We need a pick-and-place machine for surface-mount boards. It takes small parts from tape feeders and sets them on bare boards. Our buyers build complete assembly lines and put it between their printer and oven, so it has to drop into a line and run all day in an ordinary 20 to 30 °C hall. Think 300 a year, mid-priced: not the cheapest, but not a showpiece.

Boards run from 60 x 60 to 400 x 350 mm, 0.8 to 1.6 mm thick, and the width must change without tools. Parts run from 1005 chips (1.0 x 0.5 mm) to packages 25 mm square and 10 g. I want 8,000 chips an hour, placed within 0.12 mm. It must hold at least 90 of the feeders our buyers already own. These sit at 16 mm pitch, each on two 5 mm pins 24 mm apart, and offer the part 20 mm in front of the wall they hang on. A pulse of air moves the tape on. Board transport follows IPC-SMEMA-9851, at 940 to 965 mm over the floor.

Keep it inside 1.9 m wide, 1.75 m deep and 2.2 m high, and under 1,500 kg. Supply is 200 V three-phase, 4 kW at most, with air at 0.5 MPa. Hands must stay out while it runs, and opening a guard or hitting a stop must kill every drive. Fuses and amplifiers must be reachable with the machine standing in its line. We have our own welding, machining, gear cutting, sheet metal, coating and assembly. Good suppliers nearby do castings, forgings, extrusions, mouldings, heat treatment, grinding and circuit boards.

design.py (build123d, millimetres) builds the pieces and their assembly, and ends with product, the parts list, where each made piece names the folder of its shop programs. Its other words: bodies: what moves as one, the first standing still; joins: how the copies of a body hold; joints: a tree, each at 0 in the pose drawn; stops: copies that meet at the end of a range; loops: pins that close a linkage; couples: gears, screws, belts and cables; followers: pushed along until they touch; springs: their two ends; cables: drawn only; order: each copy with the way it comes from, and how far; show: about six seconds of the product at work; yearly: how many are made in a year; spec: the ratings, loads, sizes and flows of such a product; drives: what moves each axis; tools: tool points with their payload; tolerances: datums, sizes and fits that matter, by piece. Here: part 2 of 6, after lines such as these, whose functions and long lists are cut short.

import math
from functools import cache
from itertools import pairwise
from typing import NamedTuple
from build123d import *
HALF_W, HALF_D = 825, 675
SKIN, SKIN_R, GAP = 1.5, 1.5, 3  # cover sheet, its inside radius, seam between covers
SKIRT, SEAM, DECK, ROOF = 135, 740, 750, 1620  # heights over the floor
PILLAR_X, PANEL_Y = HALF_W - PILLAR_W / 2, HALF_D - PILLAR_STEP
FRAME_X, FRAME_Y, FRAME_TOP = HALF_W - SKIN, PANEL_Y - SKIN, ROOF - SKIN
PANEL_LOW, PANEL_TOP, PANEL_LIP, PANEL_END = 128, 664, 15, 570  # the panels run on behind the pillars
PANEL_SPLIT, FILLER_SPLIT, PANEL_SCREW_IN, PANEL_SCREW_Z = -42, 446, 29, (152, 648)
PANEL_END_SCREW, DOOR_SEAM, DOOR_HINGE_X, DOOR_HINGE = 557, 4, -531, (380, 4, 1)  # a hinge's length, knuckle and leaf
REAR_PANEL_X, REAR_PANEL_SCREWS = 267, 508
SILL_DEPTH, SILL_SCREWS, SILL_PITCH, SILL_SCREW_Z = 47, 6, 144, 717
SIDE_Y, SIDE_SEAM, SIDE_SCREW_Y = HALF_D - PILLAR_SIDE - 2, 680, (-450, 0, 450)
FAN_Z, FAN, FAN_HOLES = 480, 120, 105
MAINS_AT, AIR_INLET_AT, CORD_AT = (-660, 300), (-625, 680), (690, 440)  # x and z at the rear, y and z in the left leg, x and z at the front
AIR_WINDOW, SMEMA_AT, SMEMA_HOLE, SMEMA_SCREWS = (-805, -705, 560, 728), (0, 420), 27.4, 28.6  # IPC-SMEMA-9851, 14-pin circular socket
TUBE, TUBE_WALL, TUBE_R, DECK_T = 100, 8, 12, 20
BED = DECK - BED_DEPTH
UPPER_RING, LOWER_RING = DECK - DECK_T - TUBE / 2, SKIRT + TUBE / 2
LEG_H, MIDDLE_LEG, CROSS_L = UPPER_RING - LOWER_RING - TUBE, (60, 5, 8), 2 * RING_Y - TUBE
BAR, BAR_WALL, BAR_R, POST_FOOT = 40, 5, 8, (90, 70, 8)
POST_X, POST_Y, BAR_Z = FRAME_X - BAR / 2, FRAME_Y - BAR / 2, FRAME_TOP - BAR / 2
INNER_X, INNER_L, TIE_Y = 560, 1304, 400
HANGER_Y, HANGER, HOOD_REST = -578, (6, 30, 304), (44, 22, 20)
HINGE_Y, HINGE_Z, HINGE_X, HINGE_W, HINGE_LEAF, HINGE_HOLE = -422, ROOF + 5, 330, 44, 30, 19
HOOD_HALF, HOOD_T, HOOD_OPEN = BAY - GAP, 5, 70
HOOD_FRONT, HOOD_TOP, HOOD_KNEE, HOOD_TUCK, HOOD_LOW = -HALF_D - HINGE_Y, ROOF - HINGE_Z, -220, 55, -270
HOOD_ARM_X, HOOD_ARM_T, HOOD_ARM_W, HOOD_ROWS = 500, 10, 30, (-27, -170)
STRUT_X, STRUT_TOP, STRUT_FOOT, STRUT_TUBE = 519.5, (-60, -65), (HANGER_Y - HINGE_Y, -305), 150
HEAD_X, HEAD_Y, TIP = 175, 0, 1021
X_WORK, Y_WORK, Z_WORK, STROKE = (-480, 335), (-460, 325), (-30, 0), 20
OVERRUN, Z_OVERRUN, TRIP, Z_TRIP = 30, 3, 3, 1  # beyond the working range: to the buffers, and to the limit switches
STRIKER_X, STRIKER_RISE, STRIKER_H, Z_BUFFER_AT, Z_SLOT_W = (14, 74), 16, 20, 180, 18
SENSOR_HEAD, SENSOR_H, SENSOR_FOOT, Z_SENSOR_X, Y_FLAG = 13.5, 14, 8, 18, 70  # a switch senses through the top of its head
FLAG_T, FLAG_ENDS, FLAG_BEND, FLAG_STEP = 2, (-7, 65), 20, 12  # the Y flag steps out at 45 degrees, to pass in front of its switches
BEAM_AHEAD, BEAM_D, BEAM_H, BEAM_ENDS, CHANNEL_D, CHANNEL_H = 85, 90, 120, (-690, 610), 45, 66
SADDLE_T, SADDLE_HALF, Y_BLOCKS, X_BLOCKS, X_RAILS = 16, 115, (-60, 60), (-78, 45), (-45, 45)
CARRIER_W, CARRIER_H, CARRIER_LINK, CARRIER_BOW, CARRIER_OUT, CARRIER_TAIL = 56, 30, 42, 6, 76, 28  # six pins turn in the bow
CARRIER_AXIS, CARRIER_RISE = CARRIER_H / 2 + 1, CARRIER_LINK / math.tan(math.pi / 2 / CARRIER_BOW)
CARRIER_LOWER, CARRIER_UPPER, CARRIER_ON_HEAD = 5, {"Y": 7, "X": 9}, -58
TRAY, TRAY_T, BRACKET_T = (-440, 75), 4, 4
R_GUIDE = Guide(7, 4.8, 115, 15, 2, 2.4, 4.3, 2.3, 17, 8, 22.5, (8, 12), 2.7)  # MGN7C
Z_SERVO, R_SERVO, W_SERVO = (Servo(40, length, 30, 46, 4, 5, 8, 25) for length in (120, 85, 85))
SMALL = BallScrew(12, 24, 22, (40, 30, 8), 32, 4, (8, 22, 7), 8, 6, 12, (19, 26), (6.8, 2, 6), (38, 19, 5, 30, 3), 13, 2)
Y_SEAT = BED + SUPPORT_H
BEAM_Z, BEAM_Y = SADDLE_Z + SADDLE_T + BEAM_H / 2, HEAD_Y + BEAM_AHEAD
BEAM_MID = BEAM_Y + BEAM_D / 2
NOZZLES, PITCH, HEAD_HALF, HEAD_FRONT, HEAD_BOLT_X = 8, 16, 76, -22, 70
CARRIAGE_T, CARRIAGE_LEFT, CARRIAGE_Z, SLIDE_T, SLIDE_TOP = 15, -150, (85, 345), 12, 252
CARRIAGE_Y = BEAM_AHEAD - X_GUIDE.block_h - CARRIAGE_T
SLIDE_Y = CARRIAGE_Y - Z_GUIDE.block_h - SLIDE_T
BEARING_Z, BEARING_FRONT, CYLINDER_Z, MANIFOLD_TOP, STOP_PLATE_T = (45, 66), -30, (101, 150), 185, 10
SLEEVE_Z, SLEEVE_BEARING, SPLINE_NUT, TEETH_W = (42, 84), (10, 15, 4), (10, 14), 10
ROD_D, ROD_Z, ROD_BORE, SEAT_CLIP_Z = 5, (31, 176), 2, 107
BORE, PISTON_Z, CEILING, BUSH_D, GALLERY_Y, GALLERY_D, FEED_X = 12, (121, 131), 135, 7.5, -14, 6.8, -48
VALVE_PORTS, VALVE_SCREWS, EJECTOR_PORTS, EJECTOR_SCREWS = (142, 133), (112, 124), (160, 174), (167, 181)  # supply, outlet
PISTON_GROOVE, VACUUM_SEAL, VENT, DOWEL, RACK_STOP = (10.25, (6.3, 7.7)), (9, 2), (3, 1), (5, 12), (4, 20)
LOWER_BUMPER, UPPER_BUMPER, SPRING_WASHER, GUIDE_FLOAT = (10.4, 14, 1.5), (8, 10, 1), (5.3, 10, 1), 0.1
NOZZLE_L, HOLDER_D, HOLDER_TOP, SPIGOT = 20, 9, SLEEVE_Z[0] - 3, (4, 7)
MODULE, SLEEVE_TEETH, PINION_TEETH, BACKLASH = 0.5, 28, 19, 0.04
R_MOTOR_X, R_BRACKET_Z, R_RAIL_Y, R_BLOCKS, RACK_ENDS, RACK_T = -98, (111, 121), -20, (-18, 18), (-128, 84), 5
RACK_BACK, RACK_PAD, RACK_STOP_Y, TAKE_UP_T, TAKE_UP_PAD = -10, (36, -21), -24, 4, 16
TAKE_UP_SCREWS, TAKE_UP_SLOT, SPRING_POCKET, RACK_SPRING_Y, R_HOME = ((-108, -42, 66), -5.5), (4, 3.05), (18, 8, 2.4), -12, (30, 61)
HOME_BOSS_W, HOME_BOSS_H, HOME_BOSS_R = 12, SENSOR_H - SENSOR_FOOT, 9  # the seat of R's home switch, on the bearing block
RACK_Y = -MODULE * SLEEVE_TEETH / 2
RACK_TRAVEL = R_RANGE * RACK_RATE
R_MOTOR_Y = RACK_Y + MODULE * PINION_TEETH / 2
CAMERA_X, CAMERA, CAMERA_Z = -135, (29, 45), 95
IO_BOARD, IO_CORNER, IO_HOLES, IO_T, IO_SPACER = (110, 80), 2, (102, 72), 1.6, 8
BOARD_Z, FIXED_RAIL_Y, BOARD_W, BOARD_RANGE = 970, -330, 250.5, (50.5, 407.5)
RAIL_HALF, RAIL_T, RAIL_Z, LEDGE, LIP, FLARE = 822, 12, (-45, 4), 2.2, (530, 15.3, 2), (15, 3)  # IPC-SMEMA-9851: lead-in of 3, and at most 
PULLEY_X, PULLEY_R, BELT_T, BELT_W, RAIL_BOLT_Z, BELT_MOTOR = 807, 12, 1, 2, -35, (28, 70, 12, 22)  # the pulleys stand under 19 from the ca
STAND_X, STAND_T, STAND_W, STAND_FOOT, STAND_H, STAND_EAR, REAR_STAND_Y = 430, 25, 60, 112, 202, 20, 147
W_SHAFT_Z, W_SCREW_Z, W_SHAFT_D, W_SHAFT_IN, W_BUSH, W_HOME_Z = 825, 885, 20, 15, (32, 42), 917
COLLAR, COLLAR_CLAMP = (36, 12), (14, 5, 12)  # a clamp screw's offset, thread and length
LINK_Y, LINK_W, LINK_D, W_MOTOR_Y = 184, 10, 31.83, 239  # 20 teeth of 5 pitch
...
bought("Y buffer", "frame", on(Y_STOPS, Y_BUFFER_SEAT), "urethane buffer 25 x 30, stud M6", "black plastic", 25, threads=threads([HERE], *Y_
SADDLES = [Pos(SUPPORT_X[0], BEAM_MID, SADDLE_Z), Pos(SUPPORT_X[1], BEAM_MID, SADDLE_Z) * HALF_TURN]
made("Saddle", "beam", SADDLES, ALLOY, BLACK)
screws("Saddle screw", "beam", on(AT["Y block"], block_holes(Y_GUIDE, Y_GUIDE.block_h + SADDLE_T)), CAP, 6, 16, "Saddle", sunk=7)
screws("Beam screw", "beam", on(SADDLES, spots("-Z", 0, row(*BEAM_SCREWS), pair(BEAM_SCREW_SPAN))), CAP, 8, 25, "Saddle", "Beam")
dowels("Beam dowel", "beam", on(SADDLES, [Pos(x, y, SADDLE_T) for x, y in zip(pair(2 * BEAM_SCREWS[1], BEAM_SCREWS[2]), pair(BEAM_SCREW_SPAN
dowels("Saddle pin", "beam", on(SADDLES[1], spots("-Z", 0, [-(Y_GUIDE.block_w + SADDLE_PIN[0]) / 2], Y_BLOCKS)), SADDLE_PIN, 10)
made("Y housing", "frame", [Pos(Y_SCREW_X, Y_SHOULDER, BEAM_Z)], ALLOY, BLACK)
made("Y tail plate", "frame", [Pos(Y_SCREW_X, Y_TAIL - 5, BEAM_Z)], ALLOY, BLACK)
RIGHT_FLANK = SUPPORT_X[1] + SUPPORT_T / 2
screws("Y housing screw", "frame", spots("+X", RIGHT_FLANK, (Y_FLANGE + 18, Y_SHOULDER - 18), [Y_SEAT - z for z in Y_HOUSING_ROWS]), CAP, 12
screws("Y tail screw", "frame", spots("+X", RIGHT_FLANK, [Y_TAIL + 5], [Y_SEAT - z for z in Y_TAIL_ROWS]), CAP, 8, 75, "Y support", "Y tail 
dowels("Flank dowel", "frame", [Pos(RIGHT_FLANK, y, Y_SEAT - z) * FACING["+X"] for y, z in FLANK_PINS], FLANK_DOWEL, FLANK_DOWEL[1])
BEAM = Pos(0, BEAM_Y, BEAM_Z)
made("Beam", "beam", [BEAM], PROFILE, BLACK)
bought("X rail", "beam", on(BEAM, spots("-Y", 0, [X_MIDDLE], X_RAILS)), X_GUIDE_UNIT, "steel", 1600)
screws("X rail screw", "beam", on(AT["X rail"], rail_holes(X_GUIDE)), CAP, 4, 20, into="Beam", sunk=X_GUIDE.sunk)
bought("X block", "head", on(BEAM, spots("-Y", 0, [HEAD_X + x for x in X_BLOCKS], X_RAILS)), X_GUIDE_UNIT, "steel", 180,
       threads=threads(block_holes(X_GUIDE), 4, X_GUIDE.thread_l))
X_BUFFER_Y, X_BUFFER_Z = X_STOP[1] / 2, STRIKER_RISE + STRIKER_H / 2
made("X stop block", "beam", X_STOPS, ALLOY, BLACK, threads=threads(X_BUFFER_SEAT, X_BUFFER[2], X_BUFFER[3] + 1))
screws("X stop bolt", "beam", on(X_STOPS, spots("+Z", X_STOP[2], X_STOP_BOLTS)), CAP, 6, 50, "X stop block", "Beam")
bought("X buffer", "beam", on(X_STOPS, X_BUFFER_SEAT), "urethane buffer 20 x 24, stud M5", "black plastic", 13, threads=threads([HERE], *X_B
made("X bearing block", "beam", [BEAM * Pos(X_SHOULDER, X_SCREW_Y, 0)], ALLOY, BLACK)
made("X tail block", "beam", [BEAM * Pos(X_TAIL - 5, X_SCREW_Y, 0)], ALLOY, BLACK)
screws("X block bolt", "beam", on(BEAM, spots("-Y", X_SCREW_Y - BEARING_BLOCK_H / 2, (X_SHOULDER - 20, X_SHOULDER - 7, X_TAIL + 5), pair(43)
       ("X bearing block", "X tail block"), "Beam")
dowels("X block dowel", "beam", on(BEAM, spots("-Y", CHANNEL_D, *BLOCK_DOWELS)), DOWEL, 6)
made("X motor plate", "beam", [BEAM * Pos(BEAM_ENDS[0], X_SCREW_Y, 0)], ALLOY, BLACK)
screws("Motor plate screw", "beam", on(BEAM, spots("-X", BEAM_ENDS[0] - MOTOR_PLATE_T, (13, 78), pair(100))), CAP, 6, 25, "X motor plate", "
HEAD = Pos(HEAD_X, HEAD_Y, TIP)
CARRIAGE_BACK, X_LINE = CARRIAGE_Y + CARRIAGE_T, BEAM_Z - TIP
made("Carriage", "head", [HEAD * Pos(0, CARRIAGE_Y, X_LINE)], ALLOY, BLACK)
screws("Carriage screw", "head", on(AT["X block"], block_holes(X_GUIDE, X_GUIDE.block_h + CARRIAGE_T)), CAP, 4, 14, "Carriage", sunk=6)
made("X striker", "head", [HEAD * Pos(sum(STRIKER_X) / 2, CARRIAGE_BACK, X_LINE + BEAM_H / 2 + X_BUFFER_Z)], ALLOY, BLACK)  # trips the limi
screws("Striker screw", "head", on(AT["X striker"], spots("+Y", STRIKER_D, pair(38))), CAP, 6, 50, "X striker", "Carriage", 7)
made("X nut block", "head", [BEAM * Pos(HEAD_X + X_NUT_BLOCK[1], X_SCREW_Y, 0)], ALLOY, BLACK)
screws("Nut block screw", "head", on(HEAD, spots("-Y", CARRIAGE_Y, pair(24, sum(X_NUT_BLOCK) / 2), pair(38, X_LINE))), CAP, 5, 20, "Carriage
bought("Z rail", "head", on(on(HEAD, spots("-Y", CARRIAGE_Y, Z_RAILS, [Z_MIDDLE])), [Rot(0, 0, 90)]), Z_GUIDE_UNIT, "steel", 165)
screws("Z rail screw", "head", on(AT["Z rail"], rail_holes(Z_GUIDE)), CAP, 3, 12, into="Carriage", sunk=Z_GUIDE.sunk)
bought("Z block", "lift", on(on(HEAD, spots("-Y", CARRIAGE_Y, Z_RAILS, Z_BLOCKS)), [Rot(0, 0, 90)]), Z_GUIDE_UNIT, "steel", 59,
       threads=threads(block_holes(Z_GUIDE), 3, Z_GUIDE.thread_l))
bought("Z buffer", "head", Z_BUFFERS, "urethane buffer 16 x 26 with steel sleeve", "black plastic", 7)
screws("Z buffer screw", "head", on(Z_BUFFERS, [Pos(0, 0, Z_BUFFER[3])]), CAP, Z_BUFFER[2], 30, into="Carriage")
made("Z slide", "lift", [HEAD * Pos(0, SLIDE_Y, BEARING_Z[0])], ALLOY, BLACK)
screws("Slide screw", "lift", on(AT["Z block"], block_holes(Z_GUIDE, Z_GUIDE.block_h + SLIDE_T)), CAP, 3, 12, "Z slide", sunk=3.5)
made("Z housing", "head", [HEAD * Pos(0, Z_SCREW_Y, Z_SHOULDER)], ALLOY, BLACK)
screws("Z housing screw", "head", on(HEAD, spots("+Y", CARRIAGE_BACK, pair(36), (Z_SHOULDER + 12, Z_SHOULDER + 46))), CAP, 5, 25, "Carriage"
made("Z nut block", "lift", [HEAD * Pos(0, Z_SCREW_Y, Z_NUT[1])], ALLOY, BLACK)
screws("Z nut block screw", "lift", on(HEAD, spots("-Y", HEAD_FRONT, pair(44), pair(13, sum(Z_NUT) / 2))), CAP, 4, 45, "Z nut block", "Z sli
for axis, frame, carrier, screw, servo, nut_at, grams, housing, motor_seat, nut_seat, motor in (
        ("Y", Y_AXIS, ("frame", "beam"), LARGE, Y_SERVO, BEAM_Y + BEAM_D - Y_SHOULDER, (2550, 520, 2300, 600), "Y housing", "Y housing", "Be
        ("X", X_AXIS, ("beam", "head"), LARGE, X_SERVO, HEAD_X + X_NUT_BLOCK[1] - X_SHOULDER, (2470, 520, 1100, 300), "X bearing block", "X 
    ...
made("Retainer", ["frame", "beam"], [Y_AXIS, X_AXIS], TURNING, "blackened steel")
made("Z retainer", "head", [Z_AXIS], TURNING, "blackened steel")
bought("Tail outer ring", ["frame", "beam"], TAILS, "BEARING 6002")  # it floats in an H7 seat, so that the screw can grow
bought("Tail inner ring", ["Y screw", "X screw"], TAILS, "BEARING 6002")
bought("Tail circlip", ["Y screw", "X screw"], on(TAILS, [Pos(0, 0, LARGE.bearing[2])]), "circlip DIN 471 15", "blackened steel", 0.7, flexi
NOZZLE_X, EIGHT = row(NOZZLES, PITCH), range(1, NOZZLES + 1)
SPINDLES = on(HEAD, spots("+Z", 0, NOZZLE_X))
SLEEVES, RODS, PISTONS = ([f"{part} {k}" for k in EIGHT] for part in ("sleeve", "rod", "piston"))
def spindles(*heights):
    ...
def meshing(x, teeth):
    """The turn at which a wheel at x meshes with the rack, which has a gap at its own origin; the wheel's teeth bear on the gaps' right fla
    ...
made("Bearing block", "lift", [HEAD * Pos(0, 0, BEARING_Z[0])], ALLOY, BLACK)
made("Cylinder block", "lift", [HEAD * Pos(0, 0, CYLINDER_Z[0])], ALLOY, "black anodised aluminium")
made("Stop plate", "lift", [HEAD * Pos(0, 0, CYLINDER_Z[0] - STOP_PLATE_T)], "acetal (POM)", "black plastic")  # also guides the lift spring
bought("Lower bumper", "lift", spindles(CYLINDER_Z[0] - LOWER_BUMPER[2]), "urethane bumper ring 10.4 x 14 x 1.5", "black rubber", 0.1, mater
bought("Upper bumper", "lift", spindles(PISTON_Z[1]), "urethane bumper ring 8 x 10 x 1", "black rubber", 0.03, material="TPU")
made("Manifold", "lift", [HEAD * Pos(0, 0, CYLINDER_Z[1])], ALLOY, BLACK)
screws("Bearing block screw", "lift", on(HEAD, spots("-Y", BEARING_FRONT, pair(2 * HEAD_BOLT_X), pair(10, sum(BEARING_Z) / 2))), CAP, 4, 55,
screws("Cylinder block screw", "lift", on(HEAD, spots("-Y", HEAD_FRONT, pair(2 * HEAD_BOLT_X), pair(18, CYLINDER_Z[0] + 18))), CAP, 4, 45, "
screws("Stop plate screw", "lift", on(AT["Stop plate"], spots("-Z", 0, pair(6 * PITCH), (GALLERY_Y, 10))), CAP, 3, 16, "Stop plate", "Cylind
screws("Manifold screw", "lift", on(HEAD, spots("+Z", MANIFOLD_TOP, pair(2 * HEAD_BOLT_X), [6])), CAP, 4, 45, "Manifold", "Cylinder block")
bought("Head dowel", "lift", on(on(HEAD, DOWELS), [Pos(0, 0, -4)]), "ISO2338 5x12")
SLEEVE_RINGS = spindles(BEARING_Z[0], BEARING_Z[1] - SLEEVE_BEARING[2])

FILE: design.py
bought("Sleeve outer ring", "lift", SLEEVE_RINGS, "ball bearing 6700 ZZ C3, 10 x 15 x 4", "steel", 1.2)
bought("Sleeve inner ring", SLEEVES, SLEEVE_RINGS, "ball bearing 6700 ZZ C3, 10 x 15 x 4", "steel", 0.7)
made("Sleeve", SLEEVES, [p * meshing(x, SLEEVE_TEETH) for p, x in zip(spindles(SLEEVE_Z[0]), NOZZLE_X)], "alloy steel 42CrMo4", "blackened steel")
bought("Sleeve circlip", SLEEVES, spindles(BEARING_Z[0] - 1), "circlip DIN 471 10", "blackened steel", 0.3, flexible=True)
bought("Spline nut", SLEEVES, spindles(SLEEVE_Z[1] - SPLINE_NUT[1]), "hollow ball spline 5, 145 long", "steel", 5)
bought("Spline shaft", RODS, spindles(ROD_Z[0]), "hollow ball spline 5, 145 long", "steel", 17, threads=threads(spots("-Z", 0), 4, HOLDER_TOP - ROD_Z[0], True))
bought("Seat clip", RODS, spindles(SEAT_CLIP_Z - 0.6), "DIN6799 3.2")
bought("Lift clip", RODS, spindles(PISTON_Z[1]), "DIN6799 3.2")
made("Piston", PISTONS, spindles(PISTON_Z[0]), "brass C360", "brass")
bought("Piston seal", PISTONS, spindles(PISTON_Z[0] + sum(PISTON_GROOVE[1]) / 2), "ORING 10x1", material="rubber NBR")
LIFT_SEAT_Z = SLEEVE_Z[1] + SPRING_WASHER[2]
bought("Spring washer", SLEEVES, spindles(SLEEVE_Z[1]), "NYLON M5")  # lets the sleeve turn under the spring
made("Lift spring", SLEEVES, spindles(LIFT_SEAT_Z), "spring steel", "steel")
made("Tip spring", RODS, spindles(SEAT_CLIP_Z), "spring steel", "steel")
GUIDE_Z = PISTON_Z[1] + UPPER_BUMPER[2]
made("Rod guide", "lift", spindles(GUIDE_Z), "phosphor bronze", "bronze")
bought("Vacuum seal", "lift", spindles(CYLINDER_Z[1]), "lip seal G 5 x 9 x 2", "black rubber", 0.2, material="rubber NBR")
bought("Feed seal", "lift", [HEAD * Pos(FEED_X, GALLERY_Y, CYLINDER_Z[1] + 0.4)], "ORING 5x1", material="rubber NBR")
made("Nozzle holder", RODS, spindles(NOZZLE_L), "stainless steel 303", "steel", threads=threads(spots("+Z", HOLDER_TOP - NOZZLE_L), 4, 10))
bought("Nozzle clip", RODS, spindles(NOZZLE_L), "nozzle leaf clip 9, spring steel", "blackened steel", 0.5, flexible=True)
NOZZLE_KINDS = {"Fine nozzle": slice(0, 2), "Nozzle": slice(2, 6), "Wide nozzle": slice(6, 8)}  # for 1005 chips, for larger chips, for packages to 10 g; each fits every holder
for name, stations in NOZZLE_KINDS.items():
    made(name, RODS[stations], spindles(0)[stations], "stainless steel 420", "blackened steel")
GALLERY_ENDS = [p for z in (VALVE_PORTS[0], EJECTOR_PORTS[0]) for face, x in (("-X", -HEAD_HALF), ("+X", HEAD_HALF)) for p in spots(face, x, [GALLERY_Y], [z])]
screws("Gallery plug", "lift", on(HEAD, GALLERY_ENDS), GRUB, 8, 8, into=("Cylinder block", "Manifold"))
bought("Head air fitting", "lift", [HEAD * Pos(FEED_X, GALLERY_Y, MANIFOLD_TOP)], "push-in fitting M6 for 6 tube", "black plastic", 5, threads=threads([HERE], 6, 5, True))
bought("Stroke valve", "lift", on(SPINDLES, [Pos(0, HEAD_FRONT, VALVE_SCREWS[0])]), "3-port solenoid valve 24 V 1 W, 15 wide, with supply and exhaust throttles", "#2c2c32 plastic", 22)
screws("Valve screw", "lift", on(SPINDLES, spots("-Y", HEAD_FRONT - 15, [0], VALVE_SCREWS)), CAP, 2.5, 20, into="Cylinder block")
bought("Ejector", "lift", on(SPINDLES, [Pos(0, HEAD_FRONT, EJECTOR_SCREWS[0])]), "vacuum ejector with supply and blow-off valves 24 V 1 W, filter and pressure sensor", "#2c2c32 plastic", 55)
screws("Ejector screw", "lift", on(SPINDLES, spots("-Y", HEAD_FRONT - 15, [0], EJECTOR_SCREWS)), CAP, 2.5, 20, into="Manifold")

# ---- R axis: a split rack turns all eight sleeves; a spring of 15 N shifts its halves onto opposite flanks, which leaves no backlash
R_SEAT = HEAD * Pos(0, R_RAIL_Y, BEARING_Z[1])
bought("R rail", "lift", [R_SEAT], "miniature guide MGN7C, 115 long", "steel", 25)
screws("R rail screw", "lift", on(R_SEAT, rail_holes(R_GUIDE)), CAP, 2, 6, into="Bearing block", sunk=R_GUIDE.sunk)
bought("R block", "rack", on(R_SEAT, spots("+Z", 0, R_BLOCKS)), "miniature guide MGN7C, 115 long", "steel", 10, threads=threads(block_holes(R_GUIDE), 2, R_GUIDE.thread_l))
RACK_STOPS = pair(2 * (RACK_PAD[0] + RACK_TRAVEL) + RACK_STOP[0])
dowels("Rack stop", "lift", on(HEAD, spots("+Z", BEARING_Z[1], RACK_STOPS, [RACK_STOP_Y])), RACK_STOP, 7.5)
RACK_SEAT, TAKE_UP_HOLES = HEAD * Pos(0, RACK_Y, BEARING_Z[1] + R_GUIDE.block_h), spots("+Z", RACK_T, TAKE_UP_SCREWS[0], TAKE_UP_SCREWS[1:])
made("Rack", "rack", [RACK_SEAT], "steel C45", "blackened steel", threads=threads(TAKE_UP_HOLES, 2, RACK_T))
made("Take-up rack", "rack", [RACK_SEAT * Pos(2 * BACKLASH, 0, RACK_T)], "steel C45", "blackened steel")
made("Rack spring", "rack", on(RACK_SEAT, spots("+X", -SPRING_POCKET[0] / 2, [RACK_SPRING_Y], [RACK_T])), "spring steel", "steel")
bought("Take-up screw", "rack", on(RACK_SEAT, TAKE_UP_HOLES), "shoulder screw 3 x 4, M2", "blackened steel", 0.6, threads=threads([HERE], 2, 4, True))
screws("Rack screw", "rack", on(AT["R block"], block_holes(R_GUIDE, R_GUIDE.block_h + RACK_T)), CAP, 2, 5, "Rack", sunk=2.2)
R_AXIS = HEAD * Pos(R_MOTOR_X, R_MOTOR_Y, 0)
R_FLANGE = R_AXIS * Pos(0, 0, R_BRACKET_Z[1]) * FACING["-Z"]
made("R bracket", "lift", [R_AXIS * Pos(0, 0, R_BRACKET_Z[0])], ALLOY, BLACK)
screws("R bracket screw", "lift", on(HEAD, spots("+Z", R_BRACKET_Z[1], pair(12, R_MOTOR_X - 2), [SLIDE_Y + SLIDE_T / 2])), CAP, 4, 14, "R bracket", "Z slide", 4.5)
SMALL_MOTOR = "AC servo motor 200 V 100 W 0.32 N m, 16384 counts a turn"
bought("R motor", "lift", [R_FLANGE], SMALL_MOTOR, "#202026 paint", 410)
bought("R rotor", "R pinion", [R_FLANGE], SMALL_MOTOR, "steel", 90)
screws("R motor screw", "lift", on(R_FLANGE, flange_holes(R_SERVO)), CAP, 4, 12, into="R bracket")
PINION_Z, PINION_W = BEARING_Z[1] + R_GUIDE.block_h - 1, RACK_T + TAKE_UP_T + 2
made("R pinion", "R pinion", [R_AXIS * Pos(0, 0, PINION_Z) * meshing(R_MOTOR_X, PINION_TEETH)], "steel C45", "blackened steel")
screws("Pinion set screw", "R pinion", on(AT["R pinion"], spots("+X", R_SERVO.shaft / 2 + 4, [0], [29])), GRUB, 3, 4, into="R pinion")

# ---- mark camera, boards, limit sensors and cable carriers
MARK_CAMERA = HEAD * Pos(CAMERA_X, CARRIAGE_Y - CAMERA[0] / 2, CAMERA_Z)
CAMERA_HOLES = spots("+Y", CAMERA[0] / 2, [0], pair(30, CAMERA[1] / 2))
bought("Mark camera", "head", [MARK_CAMERA], "CCD camera 12 V 2 W with C-mount lens and LED ring light", "black paint", 220, threads=threads(CAMERA_HOLES, 3, 7))
screws("Camera screw", "head", on(MARK_CAMERA, [p * Pos(0, 0, CARRIAGE_T) for p in CAMERA_HOLES]), CAP, 3, 20, "Carriage")
BOARD_SEATS = [Pos(-350, -UPRIGHT[3], FLOOR_Z + FLOOR[2] + UNIT_Z) * FACING["-Y"], Pos(740, 325, DECK), HEAD * Pos(-91, CARRIAGE_Y, 303) * FACING["-Y"]]
made("IO board", ["frame", "frame", "head"], on(BOARD_SEATS, [Pos(0, 0, IO_SPACER)]), "FR4", "green")
BOARD_POSTS = on(BOARD_SEATS, spots("+Z", 0, pair(IO_HOLES[0]), pair(IO_HOLES[1])))
bought("Board spacer", ["frame", "frame", "head"], BOARD_POSTS, "brass spacer 6 x 3.2 x 8", "brass", 1.4)
screws("Board screw", ["frame", "frame", "head"], on(BOARD_POSTS, [Pos(0, 0, IO_SPACER + IO_T)]), CAP, 3, 16, into=("Upright", "Deck", "Carriage"))
UPWARD = FACING["-Y"] * Rot(0, 0, 90)
SENSOR_SEATS = [  # two each for Y, X and Z; the home of R, and of the conveyor's width
    *[spots("+X", RIGHT_FLANK, [y + BEAM_MID - HEAD_Y + way * (Y_FLAG / 2 + TRIP - SENSOR_HEAD)], [Y_SEAT - 13])[0] * Rot(0, 0, 90 * way) for y, way in zip(Y_WORK, (-1, 1))],
    *[BEAM * Pos(x + edge + way * TRIP + SENSOR_HEAD, X_BUFFER_Y, BEAM_H / 2) * HALF_TURN for x, edge, way in zip(X_WORK, STRIKER_X, (-1, 1))],
    *[HEAD * Pos(way * Z_SENSOR_X, CARRIAGE_Y, SLIDE_TOP + z + way * Z_TRIP - SENSOR_HEAD) * UPWARD for z, way in zip(Z_WORK, (-1, 1))],
    HEAD * Pos(R_HOME[0], BEARING_FRONT - HOME_BOSS_H, R_HOME[1]) * UPWARD, Pos(SENSOR_HEAD - STAND_X, REAR_STAND_Y, W_HOME_Z) * FACING["-Y"] * HALF_TURN]
SENSOR_BODIES = ["frame", "frame", "beam", "beam", "head", "head", "lift", "frame"]
SENSORS = [seat * Pos(0, 0, SENSOR_FOOT) * FACING["-Z"] if body == "lift" else seat for seat, body in zip(SENSOR_SEATS, SENSOR_BODIES)]  # R's is turned over, to face the rack
bought("Limit sensor", SENSOR_BODIES, SENSORS, "inductive proximity switch 24 V, 4 mm, for all metals", "#2c2c32 plastic", 12)
screws("Sensor screw", SENSOR_BODIES, on(SENSOR_SEATS, [Pos(0, 0, SENSOR_FOOT)]), CAP, 3, 14, into=("Y support", "Beam", "Carriage", "Bearing block", "Conveyor stand"))
made("Sensor flag", "beam", [SADDLES[1] * Pos(-34, 0, SADDLE_T / 2) * FACING["-X"] * HALF_TURN], SHEET, "blackened steel")
screws("Flag screw", "beam", on(AT["Sensor flag"], spots("+Z", FLAG_T, [0], pair(40))), CAP, 3, 8, "Sensor flag", "Saddle")
TRAY_Z = Y_SEAT - CARRIER_H
CARRIER_BRACKETS = [Pos(BEAM_ENDS[1], BEAM_MID + 4, TRAY_Z + CARRIER_RISE) * Rot(0, 0, -90), Pos(HEAD_X + CARRIER_ON_HEAD, HEAD_Y + CARRIAGE_BACK, BEAM_Z + BEAM_H / 2 + CARRIER_RISE)]
made("Carrier tray", "frame", [Pos(RIGHT_FLANK, 0, TRAY_Z)], STEEL, DARK)
screws("Tray screw", "frame", spots("+X", RIGHT_FLANK + TRAY_T, row(3, 210, sum(TRAY) / 2), [TRAY_Z - 24]), BUTTON, 5, 12, "Carrier tray", "Y support")
made("Carrier bracket", ["beam", "head"], CARRIER_BRACKETS, STEEL, BLACK)
screws("Bracket screw", ["beam", "head"], on(CARRIER_BRACKETS, spots("+Y", BRACKET_T, [0], (-32, -46))), CAP, 4, 12, "Carrier bracket", ("Beam", "Carriage"))
CHAINS, CHAIN_ENDS, CARRIER_HOLES = {}, {}, spots("+Z", 3 - CARRIER_AXIS, [CARRIER_TAIL], pair(30))
for axis, bracket, carrier, support in (("Y", CARRIER_BRACKETS[0] * Pos(0, CARRIER_OUT, 0) * HALF_TURN, ["frame", "beam"], "Carrier tray"), ("X", CARRIER_BRACKETS[1] * Pos(0, CARRIER_OUT, 0), ["beam", "head"], "Beam")):
    count, chain = CARRIER_LOWER + CARRIER_BOW - 1 + CARRIER_UPPER[axis], f"cable carrier chain 43 x 24, pitch 42, {axis} axis"
    moving_end = bracket * Pos(-CARRIER_TAIL, 0, CARRIER_AXIS)
    CHAIN_ENDS[axis] = [moving_end * Pos((CARRIER_LOWER - CARRIER_UPPER[axis]) * CARRIER_LINK, 0, -CARRIER_RISE), moving_end]
    CHAINS[axis], pin = {}, CHAIN_ENDS[axis][0] * HALF_TURN
    for k, angle in enumerate(chain_angles(CARRIER_LOWER, count), 1):
        CHAINS[axis][f"{axis} link {k}"] = pin * Rot(0, -angle, 0)
        pin = pin * Rot(0, -angle, 0) * Pos(CARRIER_LINK, 0, 0)
    for first, kind in enumerate(("inner", "outer")):
        bought(f"{axis} {kind} link", list(CHAINS[axis])[first::2], list(CHAINS[axis].values())[first::2], chain, "#141416 plastic", material="PA6")
    bought(f"{axis} chain end", carrier, CHAIN_ENDS[axis], chain, "#141416 plastic", material="PA6")
    screws(f"{axis} chain screw", carrier, on(CHAIN_ENDS[axis], CARRIER_HOLES), BUTTON, 4, 8, into=(support, "Carrier bracket"))

# ---- conveyor: the rear rail is the front one turned round, on two screws and two shafts
RAILS, RAIL_BODIES = [Pos(0, FIXED_RAIL_Y, BOARD_Z), Pos(0, FIXED_RAIL_Y + BOARD_W, BOARD_Z) * HALF_TURN], ["frame", "rear rail"]
DRIVERS, IDLERS, AXLE_Z = ["front pulley", "rear pulley"], ["front idler", "rear idler"], -BELT_T - PULLEY_R
DRIVE_AXLES, IDLE_AXLES = (on(RAILS, spots("+Y", 0, [x], [AXLE_Z])) for x in (PULLEY_X, -PULLEY_X))
made("Conveyor rail", RAIL_BODIES, RAILS, PROFILE, BLACK)
made("Clamp lip", RAIL_BODIES, on(RAILS, [Pos(0, -RAIL_T, RAIL_Z[1])]), "stainless steel 304", "steel")
screws("Lip screw", RAIL_BODIES, on(RAILS, spots("+Z", RAIL_Z[1] + LIP[2], row(5, 110), [-RAIL_T / 2])), BUTTON, 3, 8, "Clamp lip", "Conveyor rail")
BELT_MOTOR_HOLES, GEARMOTOR = spots("+Z", 0, pair(BELT_MOTOR[3])), "brushless planetary geared motor 24 V 15 W 0.3 N m with driver"
bought("Belt motor", RAIL_BODIES, on(DRIVE_AXLES, [Pos(0, 0, -RAIL_T)]), GEARMOTOR, "black paint", 200, threads=threads(BELT_MOTOR_HOLES, 3, 7))
bought("Belt motor shaft", DRIVERS, AT["Belt motor"], GEARMOTOR, "steel", 10)
screws("Belt motor screw", RAIL_BODIES, on(DRIVE_AXLES, BELT_MOTOR_HOLES), CAP, 3, 14, "Conveyor rail", sunk=3.5)
made("Drive pulley", DRIVERS, DRIVE_AXLES, ALLOY, "aluminium")
screws("Pulley set screw", DRIVERS, on(DRIVE_AXLES, spots("+Y", 7, [0], [10])), GRUB, 3, 4, into="Drive pulley")
made("Idler pulley", IDLERS, IDLE_AXLES, ALLOY, "aluminium")
bought("Idler outer ring", IDLERS, on(IDLE_AXLES, [Pos(0, 0, 1.5)]), "BEARING 695")
bought("Idler inner ring", RAIL_BODIES, AT["Idler outer ring"], "BEARING 695")
bought("Idler spacer", RAIL_BODIES, IDLE_AXLES, "spacer ring 5 x 7.5 x 1.5", "steel", 0.3)
screws("Idler screw", RAIL_BODIES, on(IDLE_AXLES, [Pos(0, 0, 5.5)]), CAP, 5, 16, into="Conveyor rail")
bought("Conveyor belt", RAIL_BODIES, on(RAILS, [Pos(0, LEDGE / 2, AXLE_Z)]), "endless antistatic flat belt 2 x 1 x 3275, urethane on polyester fabric, 8 N at 1 %", "#1f6a4a plastic", 8, material="TPU")  # stretched on by 1 %

BLADE_BODIES, BLADE_SEATS, BLADE_LIFT = ["front blade", "rear blade"], on(RAILS, spots("+Y", 0, pair(BLADE_SPAN), [RAIL_BOLT_Z])), RAIL_Z[1] + BELT_T
BLADE_BUSH_L = LEDGE + BLADE_T + 2 * BLADE_GAP
made("Clamp blade", BLADE_BODIES, on(RAILS, [Pos(0, LEDGE + BLADE_GAP, -BELT_T)]), "stainless steel 304", "steel")
made("Blade bush", RAIL_BODIES, BLADE_SEATS, "brass C360", "brass")
bought("Blade washer", RAIL_BODIES, on(BLADE_SEATS, [Pos(0, 0, BLADE_BUSH_L)]), "ISO7089 M4")
screws("Blade screw", RAIL_BODIES, on(AT["Blade washer"], [Pos(0, 0, 0.8)]), BUTTON, 4, 14, into="Conveyor rail")
FRONT_STAND_Y, SLIDER_Y, STAND_XS = FIXED_RAIL_Y - RAIL_T, FIXED_RAIL_Y + BOARD_W + RAIL_T, pair(2 * STAND_X)
STANDS = [Pos(x, FRONT_STAND_Y, BED) for x in STAND_XS] + [Pos(x, REAR_STAND_Y, BED) * HALF_TURN for x in STAND_XS]
made("Conveyor stand", "frame", STANDS, ALLOY, BLACK)
made("Width motor stand", "frame", [Pos(STAND_X, W_MOTOR_Y, BED)], ALLOY, BLACK)
screws("Stand screw", "frame", on(STANDS + AT["Width motor stand"], spots("+Z", STAND_EAR, pair(STAND_W + 28), [-STAND_T / 2])), CAP, 8, 35, ("Conveyor stand", "Width motor stand"), "Deck")
made("Rail slider", "rear rail", [Pos(x, SLIDER_Y, W_SHAFT_Z) for x in STAND_XS], ALLOY, BLACK)
screws("Rail bolt", RAIL_BODIES, on(RAILS, spots("+Y", 0, [x + dx for x in STAND_XS for dx in pair(30)], [RAIL_BOLT_Z])), CAP, 5, 16, "Conveyor rail", ("Conveyor stand", "Rail slider"), 5.5)
made("Width shaft", "frame", spots("+Y", FRONT_STAND_Y - W_SHAFT_IN, STAND_XS, [W_SHAFT_Z]), "bearing steel 100Cr6", "steel")
screws("Width shaft screw", "frame", on(STANDS, spots("-Y", -STAND_T, [0], [W_SHAFT_Z - BED])), CAP, 6, 20, "Conveyor stand", "Width shaft")
bought("Width bush", "rear rail", spots("+Y", SLIDER_Y, STAND_XS, [W_SHAFT_Z]), "linear ball bush LM20UU", "steel", 87)
COLLAR_YS = (FIXED_RAIL_Y + BOARD_RANGE[0] + RAIL_T - COLLAR[1], FIXED_RAIL_Y + BOARD_RANGE[1] + RAIL_T + W_BUSH[1])
clamping("Width collar", "frame", [p for y in COLLAR_YS for p in spots("+Y", y, STAND_XS, [W_SHAFT_Z])], "clamping shaft collar 20 x 36 x 12", "blackened steel", 55, COLLAR_CLAMP, [COLLAR[1] / 2])
W_AXES, W_BODIES, W_UNIT = spots("+Y", FRONT_STAND_Y, STAND_XS, [W_SCREW_Z]), ["left width screw", "right width screw"], "rolled ball screw 12 x 5"
bought("Width ball screw", W_BODIES, W_AXES, W_UNIT, "steel", 450)
bought("Width ball nut", "rear rail", spots("+Y", SLIDER_Y + W_BUSH[1], STAND_XS, [W_SCREW_Z]), W_UNIT, "steel", 110)
screws("Width nut screw", "rear rail", on(AT["Width ball nut"], nut_holes(SMALL)), CAP, 4, 16, into="Rail slider")
W_RINGS = on(W_AXES, [Pos(0, 0, -SMALL.bearing[2]), Pos(0, 0, REAR_STAND_Y - FRONT_STAND_Y)])
bought("Width outer ring", "frame", W_RINGS, "BEARING 608")
bought("Width inner ring", W_BODIES, W_RINGS, "BEARING 608")
LINK_SET_SCREW = spots("-Y", -11, [0], [10])
bought("Link pulley", W_BODIES, spots("+Y", LINK_Y, STAND_XS, [W_SCREW_Z]), "timing pulley HTD 5M, 20 teeth, bore 8", "aluminium", 35, threads=threads(LINK_SET_SCREW, 4, 7))
screws("Link set screw", W_BODIES, on(on(AT["Link pulley"], LINK_SET_SCREW), [Pos(0, 0, -1)]), GRUB, 4, 6)
bought("Link belt", "frame", [Pos(0, LINK_Y, W_SCREW_Z)], "timing belt HTD 1820-5M-10", "black rubber", 65, material="rubber CR")
W_FLANGE = Pos(STAND_X, W_MOTOR_Y, W_SCREW_Z) * FACING["-Y"]
clamping("Width coupling", W_BODIES[1], [W_FLANGE * Pos(0, 0, W_SERVO.reach + 1) * Rot(0, 0, 90)], "clamping disc coupling 6 to 8", "aluminium", 14, SMALL.clamp, hubs(SMALL))
bought("Width motor", "frame", [W_FLANGE], SMALL_MOTOR, "#202026 paint", 410)
bought("Width rotor", W_BODIES[1], [W_FLANGE], SMALL_MOTOR, "steel", 90)
screws("Width motor screw", "frame", on(W_FLANGE, flange_holes(W_SERVO)), CAP, 4, 14, into="Width motor stand")
STOPPER_SEATS, STOPPERS = on(RAILS[0], spots("+Z", RAIL_BOLT_Z - 2, STOPPER_X)), [f"stopper {k}" for k in (1, 2, 3)]
STOPPER_UNIT = "stopper air cylinder with spring return, bore 10, stroke 20"
made("Stopper block", "frame", STOPPER_SEATS, ALLOY, BLACK)
bought("Stopper cylinder", "frame", on(STOPPER_SEATS, [Pos(0, STOPPER_BLOCK + 8, 0)]), STOPPER_UNIT, "aluminium", 45)
bought("Stopper rod", STOPPERS, AT["Stopper cylinder"], STOPPER_UNIT, "steel", 10)
screws("Stopper screw", "frame", on(STOPPER_SEATS, spots("+Y", STOPPER_BLOCK + 16, STOPPER_SCREWS)), CAP, 3, 50, "Stopper block", "Conveyor rail")
bought("Board sensor", "frame", on(STOPPER_SEATS, [Pos(BOARD_SENSOR_X, STOPPER_BLOCK, 0) * FACING["+Y"] * Rot(0, 0, -90)]), "reflective photo sensor 24 V", "#2c2c32 plastic", 12)
screws("Board sensor screw", "frame", on(AT["Board sensor"], [Pos(0, 0, 8)]), CAP, 3, 14, into="Stopper block")

# ---- push-up: an air cylinder lifts the table and with it both blades, which clamp a board of 0.6 to 2 under the lips; its weight brings it down
# The operator sets the magnetic pins under each kind of board, and slides the second locating pin to its tooling hole; for a board without holes, both slides come off.
FIRST_PIN_X, PIN_SLIDE_Y = STOPPER_X[1] + STOPPER_D / 2 + TOOLING_HOLE[1], FIXED_RAIL_Y + TOOLING_HOLE[1] + (PIN_SLIDE[1] - TOOLING_HOLE[0]) / 2
PIN_SLIDES, PIN_SEAT = spots("+Z", TABLE_Z + TABLE[2], (FIRST_PIN_X, FIRST_PIN_X + PIN_SPAN), [PIN_SLIDE_Y]), Pos(0, (TOOLING_HOLE[0] - PIN_SLIDE[1]) / 2, PIN_SLIDE[2])
LIFTER_SEAT, LIFTER_UNIT = Pos(0, TABLE_Y, BED), "compact air cylinder, bore 32, stroke 30, with two reed switches 24 V"
POST_SEATS = on(LIFTER_SEAT, spots("+Z", 0, pair(TABLE_POSTS[0]), pair(TABLE_POSTS[1])))
made("Table", "table", [Pos(0, TABLE_Y, TABLE_Z)], STEEL, "blackened steel")
made("Table post", "table", on(POST_SEATS, [Pos(0, 0, TABLE_Z - BED - TABLE_POST[1])]), "bearing steel 100Cr6", "steel")
bought("Table bush", "frame", POST_SEATS, "flanged linear ball bush LMF16UU", "steel", 120)
screws("Table bush screw", "frame", on(POST_SEATS, circle_of("+Z", 6, 38)), CAP, 4, 14, into="Deck")
bought("Lifter", "frame", [LIFTER_SEAT], LIFTER_UNIT, "aluminium", 230)
bought("Lifter rod", "table", [LIFTER_SEAT], LIFTER_UNIT, "steel", 90, threads=threads(spots("+Z", LIFTER[3]), 8, 14))
screws("Lifter screw", "frame", on(LIFTER_SEAT, spots("+Z", LIFTER[1], pair(LIFTER[2]), pair(LIFTER[2]))), CAP, 5, 70, into="Deck")
made("Push rod", "table", [LIFTER_SEAT * Pos(0, 0, LIFTER[3])], TURNING, "blackened steel", threads=threads(spots("-Z", -12), 8, 9.5, True))
screws("Table screw", "table", on(POST_SEATS + [LIFTER_SEAT], [Pos(0, 0, TABLE_Z + TABLE[2] - BED)]), BUTTON, 6, 16, "Table", ("Table post", "Push rod"), 4)
bought("Pin magnet", "table", spots("+Z", TABLE_Z + TABLE[2], row(4, 100), [FIXED_RAIL_Y + 30]), "NdFeB pot magnet 20 x 15, M6", "steel", 30, threads=threads(spots("+Z", MAGNET[1]), 6, 11))
made("Backup pin", "table", on(AT["Pin magnet"], [Pos(0, 0, MAGNET[1])]), "stainless steel 303", "steel", threads=threads(spots("-Z", -9), 6, 7, True))
made("Pin slide", "table", PIN_SLIDES, "steel C45", "blackened steel")
made("Locating pin", "table", on(PIN_SLIDES, [PIN_SEAT]), "stainless steel 303", "steel")
bought("Slide nut", "table", on(PIN_SLIDES, [Pos(0, 0, -TABLE[2])]), "T-slot nut M4 for a slot of 10", "blackened steel", 8, threads=threads(spots("+Z", TENON[1]), 4, TENON[1] + T_NUT[2]))
screws("Pin slide screw", "table", on(PIN_SLIDES, [Pos(0, 0, PIN_SLIDE[2])]), CAP, 4, 60, "Pin slide")

# ---- two feeder plates of fifty positions; each position has a valve of its own, whose pulse of air moves the feeder's tape on by one pocket
FEEDER_SEATS = [Pos(FEEDER_X[0], FEEDER_Y[0], BED), Pos(FEEDER_X[1], FEEDER_Y[1], BED) * HALF_TURN]
FEEDER_TOP, CHEEK_X, FEEDER_XS = FEEDER_CHEEK[1] + FEEDER_BASE[1], pair(FEEDER_L - FEEDER_CHEEK[0]), row(FEEDERS, PITCH)
AIR_BORE_Z = AIR_BAR[1] - 15
made("Feeder cheek", "frame", on(FEEDER_SEATS, spots("+Z", 0, CHEEK_X)), ALLOY, GREY)
made("Feeder base", "frame", on(FEEDER_SEATS, [Pos(0, 0, FEEDER_CHEEK[1])]), PROFILE, "#8d9692 paint")
made("Air bar", "frame", on(FEEDER_SEATS, [Pos(0, 0, FEEDER_TOP)]), PROFILE, "#666e74 paint", threads=threads(spots("+Z", AIR_BAR[1], FEEDER_XS, [PORT_Y]), 5, 10))
made("Pin wall", "frame", AT["Air bar"], ALLOY, "#3a3e44 paint")
screws("Feeder base screw", "frame", on(FEEDER_SEATS, spots("+Z", FEEDER_TOP, CHEEK_X, [-AIR_BAR[0] - 12])), CAP, 8, 55, ("Feeder base", "Feeder cheek"), "Deck", 9)
screws("Cheek screw", "frame", on(FEEDER_SEATS, spots("-Z", 0, CHEEK_X, (-85, 18))), CAP, 6, 25, "Feeder cheek", "Feeder base", 7)
screws("Pin wall screw", "frame", on(FEEDER_SEATS, spots("-Z", FEEDER_CHEEK[1], row(5, AIR_BAR_PITCH), [PIN_WALL[0] / 2])), CAP, 8, 40, "Feeder base", "Pin wall")
screws("Air bar screw", "frame", on(AT["Air bar"], spots("-Y", -AIR_BAR[0], row(6, AIR_BAR_PITCH), [20])), CAP, 6, 45, "Air bar", "Pin wall", 8)
bought("Feeder port", "frame", on(AT["Air bar"], spots("+Z", AIR_BAR[1], FEEDER_XS, [PORT_Y])), "feeder air nipple M5", "steel", 14, threads=threads([HERE], 5, 6, True))
AIR_BAR_ENDS = on(AT["Air bar"], spots("-X", -AIR_BAR_L / 2, [AIR_BORE_Y], [AIR_BORE_Z]) + spots("+X", AIR_BAR_L / 2, [AIR_BORE_Y], [AIR_BORE_Z]))
screws("Air bar plug", "frame", AIR_BAR_ENDS[1:3], GRUB, 12, 12, into="Air bar")
bought("Air bar elbow", "frame", AIR_BAR_ENDS[::3], "push-in fitting M12 for 8 tube", "black plastic", 18, threads=threads([HERE], 12, 9, True))
BANK_XS, BANK_HOLES = pair(FEEDERS * PITCH / 2), spots("+Y", BANK[1], BANK_SCREWS[0], BANK_SCREWS[1:])
BANK_FEEDS = [x + PITCH / 2 for x in BANK_XS]
bought("Feeder valve bank", "frame", on(AT["Pin wall"], spots("+Z", 0, BANK_XS, [PIN_WALL[0]])), "valve bank, 25 3-port solenoid valves 24 V 1 W at 16 pitch, with RS-485 driver", "#2c2c32 plastic", 950)
screws("Valve bank screw", "frame", on(AT["Feeder valve bank"], BANK_HOLES), CAP, 4, 35, into="Pin wall")
bought("Feeder air valve", "frame", [Pos(FEEDER_X[0] - FEEDER_L / 2 - 40, -510, DECK)], "hand shut-off valve for 8 tube", "#e07818 plastic", 45)
screws("Air valve screw", "frame", on(AT["Feeder air valve"], spots("+Z", 6, pair(32))), CAP, 4, 14, into="Deck")

# ---- line camera, reject box and valves on the deck
CAMERA_SEAT = Pos(*LINE_CAMERA_AT, DECK)
LINE_HOLES, LIGHT_HOLES = spots("+Y", 0, pair(40), [25]), spots("+Y", 0, pair(70), [30])
REJECT_SEAT, REJECT_HOLES = Pos(98, 0, 160), spots("-Y", -SKIN, pair(36), [40])
REJECT_THREADS = on(REJECT_SEAT, on(REJECT_HOLES, [Pos(0, 0, -SKIN)]))
made("Camera stand", "frame", [CAMERA_SEAT], STEEL, BLACK, threads=threads(REJECT_THREADS, 4, CAMERA_STAND[3]))
screws("Camera stand screw", "frame", on(CAMERA_SEAT, spots("+Z", CAMERA_STAND[3], (-50, 120), [-32])), CAP, 6, 16, "Camera stand", "Deck")
bought("Line camera", "frame", [CAMERA_SEAT * Pos(0, 0, 20)], "line camera, 1024 pixels, 12 V 3 W, with C-mount lens", "black paint", 450, threads=threads(LINE_HOLES, 4, 9))
bought("Camera light", "frame", [CAMERA_SEAT * Pos(0, 0, 150)], "LED light unit 24 V 12 W", "black paint", 500, threads=threads(LIGHT_HOLES, 4, 9))
screws("Line camera screw", "frame", on(on(AT["Line camera"], LINE_HOLES) + on(AT["Camera light"], LIGHT_HOLES), [Pos(0, 0, CAMERA_STAND[3])]), CAP, 4, 10, "Camera stand")
made("Reject box", "frame", [CAMERA_SEAT * REJECT_SEAT], SHEET, BLACK)
bought("Reject box screw", "frame", on(AT["Reject box"], REJECT_HOLES), "knurled thumb screw DIN 653 M4 x 6", "steel", 5, threads=threads([HERE], 4, 6, True))
bought("Valve island", "frame", [Pos(-560, 300, DECK)], "valve island, four 3-port solenoid valves 24 V 1 W, each with supply and exhaust throttles", "#2c2c32 plastic", 600)
screws("Valve island screw", "frame", on(AT["Valve island"], spots("+Z", 20, pair(96))), CAP, 5, 30, into="Deck")

# ---- electrics: built on a floor plate that slides into the base
FLOOR_SEAT = Pos(0, 0, FLOOR_Z + FLOOR[2])
made("Floor plate", "frame", [Pos(0, 0, FLOOR_Z)], STEEL, "zinc steel")
screws("Floor screw", "frame", on(FLOOR_SEAT, spots("+Z", 0, pair(FLOOR[0] - 18), (-380, 380))), CAP, 6, 12, "Floor plate", "Lower cross rail")
made("Upright", "frame", [FLOOR_SEAT], STEEL, "zinc steel")
screws("Upright screw", "frame", on(FLOOR_SEAT, spots("+Z", UPRIGHT[3], row(4, 360), [28])), CAP, 5, 10, "Upright", "Floor plate")

for name, (what, xs, _, _, height, grams) in UNITS.items():
    bought(name, "frame", on(FLOOR_SEAT, spots("+Z", UNIT_Z, xs, [-UPRIGHT[3]])), what, "#9a9c9e plastic", grams)
screws("Unit screw", "frame", [p for name, unit in UNITS.items() for p in on(AT[name], spots("-Y", -3, [0], pair(unit[4] + 16)))], CAP, 4, 8, into="Upright")
bought("Controller", "frame", [FLOOR_SEAT * Pos(*RACK_AT, 0)], "controller rack 5/12 V 120 W with processor, servo, vision and link cards", "#9a9c9e paint", 16000)
bought("Transformer", "frame", [FLOOR_SEAT * Pos(*TRANSFORMER_AT, 0)], "three-phase transformer 4.4 kVA, 200 to 416 V in, 200 V out, with thermal cut-out", "#4a4038 paint", 44000)
screws("Floor unit screw", "frame", [p for name, (w, d, _) in (("Controller", RACK_BOX), ("Transformer", TRANSFORMER)) for p in on(AT[name], spots("+Z", 4, pair(w + 24), pair(d - 40)))],
       CAP, 5, 10, into="Floor plate")
AIR_UNIT_Y, AIR_UNIT_ENDS, AIR_UNIT_HOLES = AIR_INLET_AT[0] + FRAME_Y, (-63, 60), spots("-Y", -4, pair(76, 12), [28])
bought("Air unit", "frame", [Pos(-740, -FRAME_Y, AIR_INLET_AT[1])], "lockable shut-off, filter 20 um, regulator 0.5 MPa, dump valve 24 V 2 W and pressure switch", "#8a8c90 paint", 1100,
       threads=threads(spots("-X", AIR_UNIT_ENDS[0], [AIR_UNIT_Y]), 12, 12))
screws("Air unit screw", "frame", on(AT["Air unit"], AIR_UNIT_HOLES), CAP, 6, 12, into="Upper long rail")
bought("Air inlet", "frame", on(AT["Air unit"], spots("-X", AIR_UNIT_ENDS[0], [AIR_UNIT_Y])), "push-in elbow M12 for 8 tube", "black plastic", 18, threads=threads([HERE], 12, 9, True))

# ---- canopy: a welded frame that carries roof, hoods and upper covers
POSTS = spots("+Z", DECK + POST_FOOT[2], pair(2 * POST_X), pair(2 * POST_Y))
made("Canopy post", "frame", [p * (HALF_TURN if p.position.X < 0 else HERE) for p in POSTS], STEEL, DARK)
made("Post foot", "frame", spots("+Z", DECK, pair(2 * FRAME_X - POST_FOOT[0]), pair(2 * FRAME_Y - POST_FOOT[1])), STEEL, DARK)
screws("Post screw", "frame", spots("+Z", DECK + POST_FOOT[2], pair(2 * (FRAME_X - POST_FOOT[0] + 16)), [s * (FRAME_Y - POST_FOOT[1] / 2) + dy for s in (-1, 1) for dy in pair(38)]),
       CAP, 8, 20, "Post foot", "Deck")
made("Outer roof rail", "frame", both([Pos(POST_X, 0, BAR_Z)]), STEEL, DARK)
made("Inner roof rail", "frame", both([Pos(-INNER_X, 0, BAR_Z)]), STEEL, DARK)
made("Hinge rail", "frame", both([Pos(0, -TIE_Y, BAR_Z)]), STEEL, DARK)
made("Roof tie", "frame", spots("+Z", BAR_Z, pair(POST_X + INNER_X), pair(2 * TIE_Y)), STEEL, DARK)
HANGER_FACE, STRUT_FOOT_Z = INNER_X - BAR / 2 - HANGER[0], HINGE_Z + STRUT_FOOT[1]
REST_TOP = HINGE_Z + HOOD_TOP - HOOD_T - HOOD_ARM_W - 3
made("Strut hanger", "frame", both(spots("+Z", STRUT_FOOT_Z, pair(2 * HANGER_FACE + HANGER[0]), [HANGER_Y])), STEEL, DARK, threads=threads(spots("+X", HANGER[0] / 2), 6, HANGER[0]))
made("Hood rest", "frame", both([Pos(x, HANGER_Y - 4, REST_TOP) * (HALF_TURN if x < 0 else HERE) for x in pair(2 * HANGER_FACE)]), STEEL, DARK)
bought("Hood pad", "frame", both(spots("-Z", REST_TOP, pair(2 * HOOD_ARM_X), [HANGER_Y - 4])), "FOOT 10x3")
bought("Hood switch", "frame", both([Pos(HOOD_ARM_X + 14, HANGER_Y - 4, REST_TOP) * Rot(0, 0, -90)]), "inductive safety switch 24 V, two channels, for all metals", "#b02820 plastic", 12)
screws("Hood switch screw", "frame", on(AT["Hood switch"], [Pos(0, 0, 8)]), CAP, 3, 14, into="Hood rest")

# ---- covers
UPPER_Z, REAR = SEAM + GAP / 2, HALF_TURN
made("Left pillar cover", "frame", [Pos(-PILLAR_X, -HALF_D, UPPER_Z)], SHEET, WHITE)
made("Right pillar cover", "frame", [Pos(PILLAR_X, -HALF_D, UPPER_Z)], SHEET, WHITE)
made("Rear right pillar cover", "frame", [REAR * Pos(-PILLAR_X, -HALF_D, UPPER_Z)], SHEET, WHITE)
made("Rear left pillar cover", "frame", [REAR * Pos(PILLAR_X, -HALF_D, UPPER_Z)], SHEET, WHITE)
made("Left leg cover", "frame", [Pos(-PILLAR_X, -HALF_D, SKIRT)], SHEET, WHITE)
made("Right leg cover", "frame", [Pos(PILLAR_X, -HALF_D, SKIRT)], SHEET, WHITE)
made("Rear right leg cover", "frame", [REAR * Pos(-PILLAR_X, -HALF_D, SKIRT)], SHEET, WHITE)
made("Rear left leg cover", "frame", [REAR * Pos(PILLAR_X, -HALF_D, SKIRT)], SHEET, WHITE)
PILLAR_COVERS, LEG_COVERS = ([f"{side} {part} cover" for side in ("Left", "Right", "Rear right", "Rear left")] for part in ("pillar", "leg"))
screws("Pillar side screw", "frame", both(spots("+X", HALF_W, pair(2 * POST_Y), (800, 1060, 1320))), BUTTON, 5, 8, PILLAR_COVERS, "Canopy post")
screws("Pillar top screw", "frame", both(spots("+Z", ROOF, (INNER_X, POST_X), (-540, -450, 450, 540))), BUTTON, 5, 8, PILLAR_COVERS, ("Inner roof rail", "Outer roof rail"))
screws("Leg cover screw", "frame", both(spots("+X", HALF_W, pair(2 * (FRAME_Y - 26)), (FLOOR_Z + 30, FLOOR_Z + LEG_H / 2, FLOOR_Z + LEG_H - 30))), BUTTON, 5, 10, LEG_COVERS, "Corner leg")
made("Left upper side", "frame", [Pos(-HALF_W, 0, SIDE_SEAM + GAP / 2) * Rot(0, 0, -90)], SHEET, WHITE)
made("Right upper side", "frame", [Pos(HALF_W, 0, SIDE_SEAM + GAP / 2) * Rot(0, 0, 90)], SHEET, WHITE)
made("Lower side", "frame", both([Pos(HALF_W, 0, SKIRT) * Rot(0, 0, 90)]), SHEET, WHITE)
screws("Side screw", "frame", both(spots("+X", HALF_W, SIDE_SCREW_Y, (LOWER_RING, SIDE_SEAM - 25, SIDE_SEAM + 25, BAR_Z))), BUTTON, 5, 10,
       ("Left upper side", "Right upper side", "Lower side"), ("Lower cross rail", "Upper cross rail", "Outer roof rail"))
SMEMA_SEAT, SMEMA_HOLES = spots("-Y", SKIN, [SMEMA_AT[0]], [SMEMA_AT[1] - SKIRT]), spots("+Z", 0, pair(SMEMA_SCREWS), pair(SMEMA_SCREWS))
bought("SMEMA socket", "frame", on(AT["Rear right leg cover"] + AT["Rear left leg cover"], SMEMA_SEAT), "SMEMA handshake socket 24 V, 14-pin, with threaded flange", "black plastic", 15, threads=threads(SMEMA_HOLES, 3, 5))
screws("SMEMA screw", "frame", on(AT["SMEMA socket"], on(SMEMA_HOLES, [Pos(0, 0, SKIN)])), BUTTON, 3, 6, ("Rear right leg cover", "Rear left leg cover"))
made("Roof", "frame", [Pos(0, 0, FRAME_TOP)], SHEET, WHITE)
screws("Roof screw", "frame", both(spots("+Z", ROOF, [POST_X], (-350, 0, 350)) + spots("+Z", ROOF, [INNER_X], [100]) + spots("+Z", ROOF, pair(400), [-TIE_Y])), BUTTON, 5, 8,
       "Roof", ("Outer roof rail", "Inner roof rail", "Hinge rail"))
made("Sill cover", "frame", both([Pos(0, -PANEL_Y - SKIN_R, DECK + SKIN)]), SHEET, WHITE)
screws("Sill cover screw", "frame", both(spots("+Z", DECK + SKIN, pair(2 * PANEL_END - 20), [SILL_DEPTH / 2 - PANEL_Y])), BUTTON, 5, 10, "Sill cover", "Deck")
made("Sill strip", "frame", both([Pos(0, -PANEL_Y, PANEL_TOP + GAP)]), SHEET, WHITE)
screws("Sill screw", "frame", both(spots("-Y", -PANEL_Y, row(SILL_SCREWS, SILL_PITCH), [SILL_SCREW_Z])), BUTTON, 6, 10, into="Upper long rail")
made("Left panel", "frame", [Pos(PANEL_SPLIT, -PANEL_Y, PANEL_LOW)], SHEET, WHITE)
made("Right panel", "frame", [Pos(PANEL_SPLIT, -PANEL_Y, PANEL_LOW)], SHEET, WHITE)
made("Filler strip", "frame", [Pos(FILLER_SPLIT, -PANEL_Y, SKIRT)], SHEET, WHITE)
made("Hinge strip", "frame", [Pos(DOOR_HINGE_X, -PANEL_Y, SKIRT)], SHEET, WHITE)
# The two front panels are doors: each hangs on a hinge in its outer seam, and two screws keep it shut.
bought("Door hinge", "frame", spots("+Z", FLOOR_Z + LEG_H / 2, (DOOR_HINGE_X, FILLER_SPLIT), [-PANEL_Y]), "weld-on piano hinge 32 x 380, pin 2", "steel", 130, material=SHEET)
bought("Door switch", "frame", on(spots("-Z", UPPER_RING - TUBE / 2, (-90, 60), [25 - FRAME_Y]), [Rot(0, 0, 90)]), "inductive safety switch 24 V, two channels, sensing at its end", "#b02820 plastic", 12)  # 3 behind its door
screws("Door switch screw", "frame", on(AT["Door switch"], [Pos(0, 0, SENSOR_FOOT)]), CAP, 3, 14, into="Upper long rail")
made("Rear panel", "frame", [REAR * Pos(x, -PANEL_Y, PANEL_LOW) for x in pair(2 * REAR_PANEL_X)], SHEET, WHITE)
screws("Panel screw", "frame", spots("-Y", -PANEL_Y, (*pair(2 * PANEL_END_SCREW), *pair(2 * PANEL_SCREW_IN, PANEL_SPLIT)), PANEL_SCREW_Z)
       + on(REAR, spots("-Y", -PANEL_Y, [x for middle in pair(2 * REAR_PANEL_X) for x in pair(REAR_PANEL_SCREWS, middle)], PANEL_SCREW_Z)), BUTTON, 6, 10,
       ("Left panel", "Right panel", "Filler strip", "Hinge strip", "Rear panel"), ("Lower long rail", "Upper long rail"))
FAN_SEATS = on(AT["Rear panel"], spots("+Y", SKIN, [0], [FAN_Z - PANEL_LOW]))
FAN_SPOTS = spots("-Z", 0, pair(FAN_HOLES), pair(FAN_HOLES))
bought("Fan", "frame", FAN_SEATS, "filter fan 120 x 38, 24 V 5 W, with finger guard", "black plastic", 280, threads=threads(FAN_SPOTS, 4, 10))
screws("Fan screw", "frame", on(on(FAN_SEATS, FAN_SPOTS), [Pos(0, 0, SKIN)]), BUTTON, 4, 10, "Rear panel")
